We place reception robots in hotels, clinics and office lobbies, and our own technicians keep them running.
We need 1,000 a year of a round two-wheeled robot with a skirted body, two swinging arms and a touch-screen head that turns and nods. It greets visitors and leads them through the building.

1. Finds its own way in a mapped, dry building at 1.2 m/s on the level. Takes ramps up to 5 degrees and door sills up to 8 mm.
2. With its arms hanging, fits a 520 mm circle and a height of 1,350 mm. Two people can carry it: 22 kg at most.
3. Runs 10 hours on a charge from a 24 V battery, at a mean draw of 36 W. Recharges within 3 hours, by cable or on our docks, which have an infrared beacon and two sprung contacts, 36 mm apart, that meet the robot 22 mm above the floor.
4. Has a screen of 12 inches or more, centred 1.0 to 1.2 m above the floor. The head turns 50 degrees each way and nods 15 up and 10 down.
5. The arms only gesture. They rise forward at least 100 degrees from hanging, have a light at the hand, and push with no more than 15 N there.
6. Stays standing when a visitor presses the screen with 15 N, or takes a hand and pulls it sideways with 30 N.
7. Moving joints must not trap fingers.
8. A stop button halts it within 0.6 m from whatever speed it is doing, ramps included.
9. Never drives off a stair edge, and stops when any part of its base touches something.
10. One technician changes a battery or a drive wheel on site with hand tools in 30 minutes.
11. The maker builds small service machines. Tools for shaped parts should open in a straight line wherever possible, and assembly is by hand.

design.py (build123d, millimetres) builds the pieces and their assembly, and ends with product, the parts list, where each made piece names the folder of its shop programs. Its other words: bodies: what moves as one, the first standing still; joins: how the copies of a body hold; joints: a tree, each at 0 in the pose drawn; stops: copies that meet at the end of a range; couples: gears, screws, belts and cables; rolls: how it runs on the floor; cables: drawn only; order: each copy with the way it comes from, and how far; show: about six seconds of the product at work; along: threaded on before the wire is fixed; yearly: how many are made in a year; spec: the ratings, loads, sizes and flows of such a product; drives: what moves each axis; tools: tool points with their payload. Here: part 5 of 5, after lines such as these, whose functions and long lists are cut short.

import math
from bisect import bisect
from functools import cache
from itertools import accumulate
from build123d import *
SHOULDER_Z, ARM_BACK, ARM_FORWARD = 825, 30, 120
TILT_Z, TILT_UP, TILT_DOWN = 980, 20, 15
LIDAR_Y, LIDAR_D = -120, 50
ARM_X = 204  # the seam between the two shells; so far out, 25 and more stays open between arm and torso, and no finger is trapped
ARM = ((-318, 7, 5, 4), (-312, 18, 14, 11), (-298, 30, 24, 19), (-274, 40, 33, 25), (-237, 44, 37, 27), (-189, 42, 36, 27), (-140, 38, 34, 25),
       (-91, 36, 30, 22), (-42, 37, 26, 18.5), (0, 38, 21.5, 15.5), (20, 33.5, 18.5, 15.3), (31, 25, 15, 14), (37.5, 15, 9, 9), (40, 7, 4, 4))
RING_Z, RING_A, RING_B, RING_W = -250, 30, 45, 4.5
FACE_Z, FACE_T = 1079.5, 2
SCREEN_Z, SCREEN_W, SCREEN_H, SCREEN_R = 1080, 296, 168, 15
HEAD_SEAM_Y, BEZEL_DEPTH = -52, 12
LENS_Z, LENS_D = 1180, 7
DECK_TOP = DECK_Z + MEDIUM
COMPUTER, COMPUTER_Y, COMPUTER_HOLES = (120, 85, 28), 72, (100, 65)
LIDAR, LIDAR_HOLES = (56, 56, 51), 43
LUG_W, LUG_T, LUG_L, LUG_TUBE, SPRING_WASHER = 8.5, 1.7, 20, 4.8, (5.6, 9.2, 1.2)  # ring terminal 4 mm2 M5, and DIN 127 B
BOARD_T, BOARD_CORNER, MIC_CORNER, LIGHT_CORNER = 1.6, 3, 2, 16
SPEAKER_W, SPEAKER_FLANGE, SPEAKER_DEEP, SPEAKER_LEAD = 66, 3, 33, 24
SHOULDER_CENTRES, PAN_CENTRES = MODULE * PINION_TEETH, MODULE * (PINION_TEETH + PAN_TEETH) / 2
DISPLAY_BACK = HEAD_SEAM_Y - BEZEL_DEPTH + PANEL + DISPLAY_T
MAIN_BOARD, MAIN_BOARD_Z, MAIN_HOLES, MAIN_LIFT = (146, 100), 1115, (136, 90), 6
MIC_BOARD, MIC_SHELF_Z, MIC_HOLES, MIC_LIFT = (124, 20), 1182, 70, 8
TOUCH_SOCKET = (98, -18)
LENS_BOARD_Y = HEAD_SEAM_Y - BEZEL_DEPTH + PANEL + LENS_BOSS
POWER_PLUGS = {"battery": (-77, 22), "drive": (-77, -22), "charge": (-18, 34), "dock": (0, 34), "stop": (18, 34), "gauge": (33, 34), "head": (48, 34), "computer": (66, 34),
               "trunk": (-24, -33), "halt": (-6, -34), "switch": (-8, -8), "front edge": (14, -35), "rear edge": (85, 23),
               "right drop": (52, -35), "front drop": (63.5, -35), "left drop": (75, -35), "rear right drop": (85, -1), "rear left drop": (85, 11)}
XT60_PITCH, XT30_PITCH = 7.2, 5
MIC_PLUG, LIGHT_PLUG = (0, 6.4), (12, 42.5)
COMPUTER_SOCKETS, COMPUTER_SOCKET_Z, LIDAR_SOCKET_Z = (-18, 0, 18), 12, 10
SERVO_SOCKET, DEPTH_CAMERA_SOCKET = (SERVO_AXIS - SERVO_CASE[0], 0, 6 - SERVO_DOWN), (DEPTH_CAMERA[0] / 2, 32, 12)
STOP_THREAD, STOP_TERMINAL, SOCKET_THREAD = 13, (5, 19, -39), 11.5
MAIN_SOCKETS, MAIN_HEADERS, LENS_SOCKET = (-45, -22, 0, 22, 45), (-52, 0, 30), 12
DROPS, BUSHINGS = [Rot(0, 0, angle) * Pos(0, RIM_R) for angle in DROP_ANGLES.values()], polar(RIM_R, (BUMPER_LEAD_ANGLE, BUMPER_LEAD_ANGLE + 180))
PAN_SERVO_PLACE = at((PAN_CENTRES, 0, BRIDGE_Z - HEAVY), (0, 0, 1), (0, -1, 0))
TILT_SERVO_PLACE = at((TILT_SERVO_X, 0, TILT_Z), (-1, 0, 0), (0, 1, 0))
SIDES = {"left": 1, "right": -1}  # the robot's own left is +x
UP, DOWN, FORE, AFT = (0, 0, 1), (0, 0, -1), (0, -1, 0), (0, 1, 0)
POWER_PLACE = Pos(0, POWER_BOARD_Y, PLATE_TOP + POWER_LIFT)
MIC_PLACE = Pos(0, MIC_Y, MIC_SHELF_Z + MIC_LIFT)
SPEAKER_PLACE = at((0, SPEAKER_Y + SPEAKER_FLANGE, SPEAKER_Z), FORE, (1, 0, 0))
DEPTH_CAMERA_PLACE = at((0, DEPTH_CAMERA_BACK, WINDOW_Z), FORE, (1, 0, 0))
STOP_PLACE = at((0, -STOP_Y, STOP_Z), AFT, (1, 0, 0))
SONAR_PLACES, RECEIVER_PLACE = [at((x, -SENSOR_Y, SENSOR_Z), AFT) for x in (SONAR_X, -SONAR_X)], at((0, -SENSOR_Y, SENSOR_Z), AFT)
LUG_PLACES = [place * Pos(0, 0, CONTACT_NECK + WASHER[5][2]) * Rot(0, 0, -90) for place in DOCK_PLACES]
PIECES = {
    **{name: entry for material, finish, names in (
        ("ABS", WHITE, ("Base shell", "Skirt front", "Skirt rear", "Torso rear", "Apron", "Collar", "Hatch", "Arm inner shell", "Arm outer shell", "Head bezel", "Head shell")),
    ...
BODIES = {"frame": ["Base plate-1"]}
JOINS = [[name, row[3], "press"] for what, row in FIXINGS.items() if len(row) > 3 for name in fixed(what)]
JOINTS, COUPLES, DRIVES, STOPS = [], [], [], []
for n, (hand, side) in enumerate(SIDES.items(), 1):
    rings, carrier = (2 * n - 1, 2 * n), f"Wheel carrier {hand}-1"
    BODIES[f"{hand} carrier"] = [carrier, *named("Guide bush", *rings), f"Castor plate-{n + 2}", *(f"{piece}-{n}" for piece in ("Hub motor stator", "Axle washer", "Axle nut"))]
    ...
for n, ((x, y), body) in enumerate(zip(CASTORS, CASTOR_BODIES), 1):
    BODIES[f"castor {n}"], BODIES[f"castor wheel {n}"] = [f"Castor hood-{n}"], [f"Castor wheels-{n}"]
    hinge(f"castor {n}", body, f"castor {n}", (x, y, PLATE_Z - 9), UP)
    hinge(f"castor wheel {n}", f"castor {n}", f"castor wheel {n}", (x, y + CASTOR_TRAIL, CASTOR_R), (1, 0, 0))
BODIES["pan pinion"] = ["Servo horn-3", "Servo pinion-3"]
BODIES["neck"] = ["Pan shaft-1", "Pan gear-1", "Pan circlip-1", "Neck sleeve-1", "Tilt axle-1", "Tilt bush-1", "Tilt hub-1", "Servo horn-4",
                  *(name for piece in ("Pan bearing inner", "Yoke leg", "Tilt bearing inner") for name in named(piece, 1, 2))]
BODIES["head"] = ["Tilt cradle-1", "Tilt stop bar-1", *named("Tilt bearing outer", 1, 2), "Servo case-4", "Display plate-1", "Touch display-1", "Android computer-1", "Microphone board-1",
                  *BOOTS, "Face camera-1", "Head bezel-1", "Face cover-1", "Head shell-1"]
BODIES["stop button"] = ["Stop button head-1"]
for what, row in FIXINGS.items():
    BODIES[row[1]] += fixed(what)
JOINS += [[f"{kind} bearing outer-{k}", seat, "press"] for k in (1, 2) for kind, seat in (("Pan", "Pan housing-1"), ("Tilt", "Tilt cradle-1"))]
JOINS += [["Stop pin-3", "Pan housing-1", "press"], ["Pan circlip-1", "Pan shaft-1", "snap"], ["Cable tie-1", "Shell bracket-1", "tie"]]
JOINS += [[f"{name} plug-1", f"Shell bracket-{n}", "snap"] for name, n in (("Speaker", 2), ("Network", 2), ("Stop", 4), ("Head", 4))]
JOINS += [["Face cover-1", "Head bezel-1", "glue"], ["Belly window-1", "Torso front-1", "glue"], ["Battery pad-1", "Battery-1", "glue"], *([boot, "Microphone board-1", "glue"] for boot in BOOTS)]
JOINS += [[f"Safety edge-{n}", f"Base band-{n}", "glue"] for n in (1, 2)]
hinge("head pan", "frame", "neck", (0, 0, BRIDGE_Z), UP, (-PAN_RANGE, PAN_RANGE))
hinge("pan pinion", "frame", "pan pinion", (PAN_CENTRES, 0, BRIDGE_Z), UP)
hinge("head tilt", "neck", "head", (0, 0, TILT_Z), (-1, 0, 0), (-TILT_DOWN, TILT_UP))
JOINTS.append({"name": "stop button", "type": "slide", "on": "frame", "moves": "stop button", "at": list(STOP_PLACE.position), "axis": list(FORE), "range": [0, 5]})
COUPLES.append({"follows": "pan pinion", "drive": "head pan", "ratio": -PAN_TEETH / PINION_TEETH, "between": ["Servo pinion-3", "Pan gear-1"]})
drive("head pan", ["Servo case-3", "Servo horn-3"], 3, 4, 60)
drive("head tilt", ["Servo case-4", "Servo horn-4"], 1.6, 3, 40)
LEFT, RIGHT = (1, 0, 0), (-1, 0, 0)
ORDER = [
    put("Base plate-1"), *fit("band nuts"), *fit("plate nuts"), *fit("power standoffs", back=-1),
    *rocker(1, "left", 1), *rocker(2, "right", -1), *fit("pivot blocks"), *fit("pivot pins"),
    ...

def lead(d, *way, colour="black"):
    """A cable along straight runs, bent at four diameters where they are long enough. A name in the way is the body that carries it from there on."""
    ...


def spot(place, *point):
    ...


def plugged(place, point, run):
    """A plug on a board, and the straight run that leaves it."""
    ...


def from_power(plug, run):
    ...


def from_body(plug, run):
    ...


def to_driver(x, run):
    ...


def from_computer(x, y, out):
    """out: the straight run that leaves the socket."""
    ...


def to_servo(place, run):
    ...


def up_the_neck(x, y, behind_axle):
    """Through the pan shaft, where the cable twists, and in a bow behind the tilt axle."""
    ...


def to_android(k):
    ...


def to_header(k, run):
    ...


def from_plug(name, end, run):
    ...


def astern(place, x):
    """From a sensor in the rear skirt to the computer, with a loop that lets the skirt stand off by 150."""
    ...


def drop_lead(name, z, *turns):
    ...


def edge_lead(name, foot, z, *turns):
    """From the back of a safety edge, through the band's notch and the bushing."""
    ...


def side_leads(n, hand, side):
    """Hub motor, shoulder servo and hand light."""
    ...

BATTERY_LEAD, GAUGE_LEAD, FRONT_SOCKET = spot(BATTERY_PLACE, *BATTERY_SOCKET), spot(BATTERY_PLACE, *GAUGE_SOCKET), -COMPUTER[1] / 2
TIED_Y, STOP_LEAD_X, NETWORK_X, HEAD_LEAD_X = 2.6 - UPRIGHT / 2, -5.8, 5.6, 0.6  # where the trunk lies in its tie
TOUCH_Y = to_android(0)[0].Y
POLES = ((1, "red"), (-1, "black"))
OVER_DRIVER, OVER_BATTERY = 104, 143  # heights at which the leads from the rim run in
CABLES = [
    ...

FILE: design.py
    *(lead(3.1, *(spot(place, LUG_L - LUG_W / 2 + run, 0, LUG_TUBE / 2) for run in (-4, 12)), (place.position.X, 157, 150), (x, 120, 150), (x, 0, 150),
           *plugged(POWER_PLACE, (x, POWER_PLUGS["dock"][1]), 74)[::-1], colour=colour)
      for place, (side, colour) in zip(LUG_PLACES, POLES) for x in [POWER_PLUGS["dock"][0] + side * XT30_PITCH / 2]),
    lead(4, *from_power("stop", 50), (STOP_LEAD_X, TIED_Y, 144), (STOP_LEAD_X, TIED_Y, 570), *from_plug("Stop plug", -1, 70)[::-1], colour="yellow"),
    *(lead(2.6, *(point + (1.5 * side, 0, 0) for point in from_plug("Stop plug", 1, 18)),
           *(spot(STOP_PLACE, side * STOP_TERMINAL[0], STOP_TERMINAL[1] + run, STOP_TERMINAL[2]) for run in (38, -6)), colour="yellow") for side in (1, -1)),  # two cores for each contact
    lead(5, *from_power("trunk", 38), (14, -22, 112), (8.5, -1, 138), (8.5, -1, 400), (0, 56, 470), *from_body("trunk", 34)[::-1], colour="red"),
    lead(5, *from_power("computer", 50), (40, -55, 144), (40, -55, 183), (92, -30, 183), *from_computer(COMPUTER[0] / 2, 0, (32, 0, 0))[::-1]),
    lead(4, *from_computer(-COMPUTER[0] / 2, 0, (-32, 0, 0)), (-92, -30, 180), (-36, -62, 180), (-36, -62, 145), *to_driver(13, 42), colour="grey"),
    lead(4, *from_computer(COMPUTER_SOCKETS[0], FRONT_SOCKET, (0, -80, 0)), *((0, LIDAR_Y + LIDAR[1] / 2 + run, DECK_TOP + LIDAR_SOCKET_Z) for run in (16, -4))),
    *(astern(place, x) for place, x in zip((SONAR_PLACES[1], RECEIVER_PLACE, SONAR_PLACES[0]), COMPUTER_SOCKETS)),
    lead(4, *from_computer(COMPUTER_SOCKETS[2], FRONT_SOCKET, (0, -12, 0)), (COMPUTER_SOCKETS[2], 17.5, 380), (24, 46, 470), *from_body("bus", 24)[::-1], colour="grey"),
    lead(4.5, *from_computer(COMPUTER_SOCKETS[1], FRONT_SOCKET, (0, -13, 0)), (0, 16.5, 300), (NETWORK_X, TIED_Y, 400), (NETWORK_X, TIED_Y, 570), *from_plug("Network plug", -1, 70)[::-1], colour="blue"),
    lead(4.5, *from_plug("Network plug", 1, 34), *up_the_neck(3, -4, (-6, 11)), *to_android(3), colour="blue"),
    lead(4, *from_power("head", 54), (HEAD_LEAD_X, TIED_Y, 144), (HEAD_LEAD_X, TIED_Y, 570), *from_plug("Head plug", -1, 70)[::-1], colour="red"),
    lead(4, *from_plug("Head plug", 1, 16), *up_the_neck(-1, 5.5, (-3, 16)), *to_android(2), colour="red"),
    lead(3, *from_body("tilt", 30), (-8, 48, 764), *up_the_neck(-5.5, 1.5, (3, 19)), (70, -12, 1012), (89, -42, 1004), *to_servo(TILT_SERVO_PLACE, 12)),
    lead(3, *from_body("pan", 20), (24, 41, 770), (PAN_CENTRES, 50, 805), *to_servo(PAN_SERVO_PLACE, 20)),
    lead(3, *(spot(SPEAKER_PLACE, 0, -SPEAKER_LEAD, z) for z in (-8, -52)), (0, -37, 640), *from_plug("Speaker plug", -1, 64)[::-1]),  # its loop lets the front shell stand off by 120
    lead(3, *from_plug("Speaker plug", 1, 16), *up_the_neck(-3, -4.5, (-10, 14)), *to_android(4)),
    lead(3.5, *(spot(DEPTH_CAMERA_PLACE * Pos(DEPTH_CAMERA_SOCKET), x, 0, 0) for x in (-5, 18)), (30, -36, 680), (18, -16, 770), *up_the_neck(4.5, 2.5, (7, 11)), *to_android(1)),
    lead(2.5, "head", *((TOUCH_SOCKET[0], y, SCREEN_Z + TOUCH_SOCKET[1]) for y in (DISPLAY_BACK - 1, TOUCH_Y)), (TOUCH_SOCKET[0], TOUCH_Y, to_android(0)[0].Z), *to_android(0)),
    lead(1, "head", (0, DISPLAY_BACK - 2, SCREEN_Z + 3), (0, DISPLAY_BACK - 2, SCREEN_Z + 14), (0, DISPLAY_BACK + 5, SCREEN_Z + 30), (0, DISPLAY_BACK + 5, MAIN_BOARD_Z + 56), *to_header(1, 8)),  # flat
    lead(1.2, "head", *((x, LENS_BOARD_Y + 2, LENS_Z + rise) for x, rise in ((LENS_SOCKET, 2.5), (LENS_SOCKET, 7.5), (-MAIN_HEADERS[0], 7.5))), *to_header(0, 18)),  # flat
    lead(2, "head", *(spot(MIC_PLACE, 0, MIC_PLUG[1] + run, BOARD_T + 1.4) for run in (0, 14)), (-10, -14, MIC_SHELF_Z - 6), *to_header(2, 10)),
    drop_lead("right", OVER_DRIVER, (52, -131)), drop_lead("front", OVER_DRIVER, (64, -150)), drop_lead("left", OVER_DRIVER, (75, -131)),
    drop_lead("rear right", OVER_BATTERY, (50, 160), (58, -24)), drop_lead("rear left", OVER_BATTERY, (66, 140), (66, -18)),
    edge_lead("rear", BUSHINGS[0], OVER_BATTERY, (74, 96), (74, -12)), edge_lead("front", BUSHINGS[1], OVER_DRIVER, (-130, -121), (28, -121)),
    *(cable for n, (hand, side) in enumerate(SIDES.items()) for cable in side_leads(n, hand, side)),
]

product = {
    "name": "Reception robot",
    "yearly": 1000,
    "pieces": PIECES,
    "bodies": BODIES,
    "joins": JOINS,
    "joints": JOINTS,
    "stops": STOPS,
    "couples": COUPLES,
    "drives": DRIVES,
    "rolls": {"along": list(FORE), "wheels": [["left wheel", "Tyre-1"], ["right wheel", "Tyre-2"], *([f"castor wheel {n}", f"Castor wheels-{n}"] for n in range(1, 5))]},
    "tools": [{"on": f"Arm outer shell-{n}", "at": [side * ARM_X, 0, SHOULDER_Z + ARM[0][0]], "payload_kg": 0} for n, side in enumerate(SIDES.values(), 1)],  # the arms only gesture
    "cables": CABLES,
    "order": ORDER,
    "show": [
        {"move": {"roll": 350, "left shoulder": -20, "right shoulder": 20}, "seconds": 1.2},
        {"move": {"head tilt": TILT_UP, "left shoulder": 0, "right shoulder": 115}, "seconds": 1.3},
        {"move": {"head pan": 50, "right shoulder": 70}, "seconds": 0.9},
        {"move": {"head pan": -45, "head tilt": -10, "left shoulder": 90, "right shoulder": 0}, "seconds": 1.6},
        {"move": {"roll": 700, "head pan": 0, "head tilt": 0, "left shoulder": 0}, "seconds": 1.3},
    ],
    "spec": {"size": [482, 460, 1200], "grams": 19400, "volts": 24, "watts": 36, "run_hours": 10,
             "loads": [{"on": "Arm outer shell-1", "newtons": 30, "way": list(LEFT), "at": [ARM_X, 0, SHOULDER_Z + RING_Z]},  # a visitor takes its hand
                       {"on": "Touch display-1", "newtons": 15, "way": list(AFT), "at": [0, HEAD_SEAM_Y - BEZEL_DEPTH - FACE_T, SCREEN_Z]}]},  # or presses the screen
}
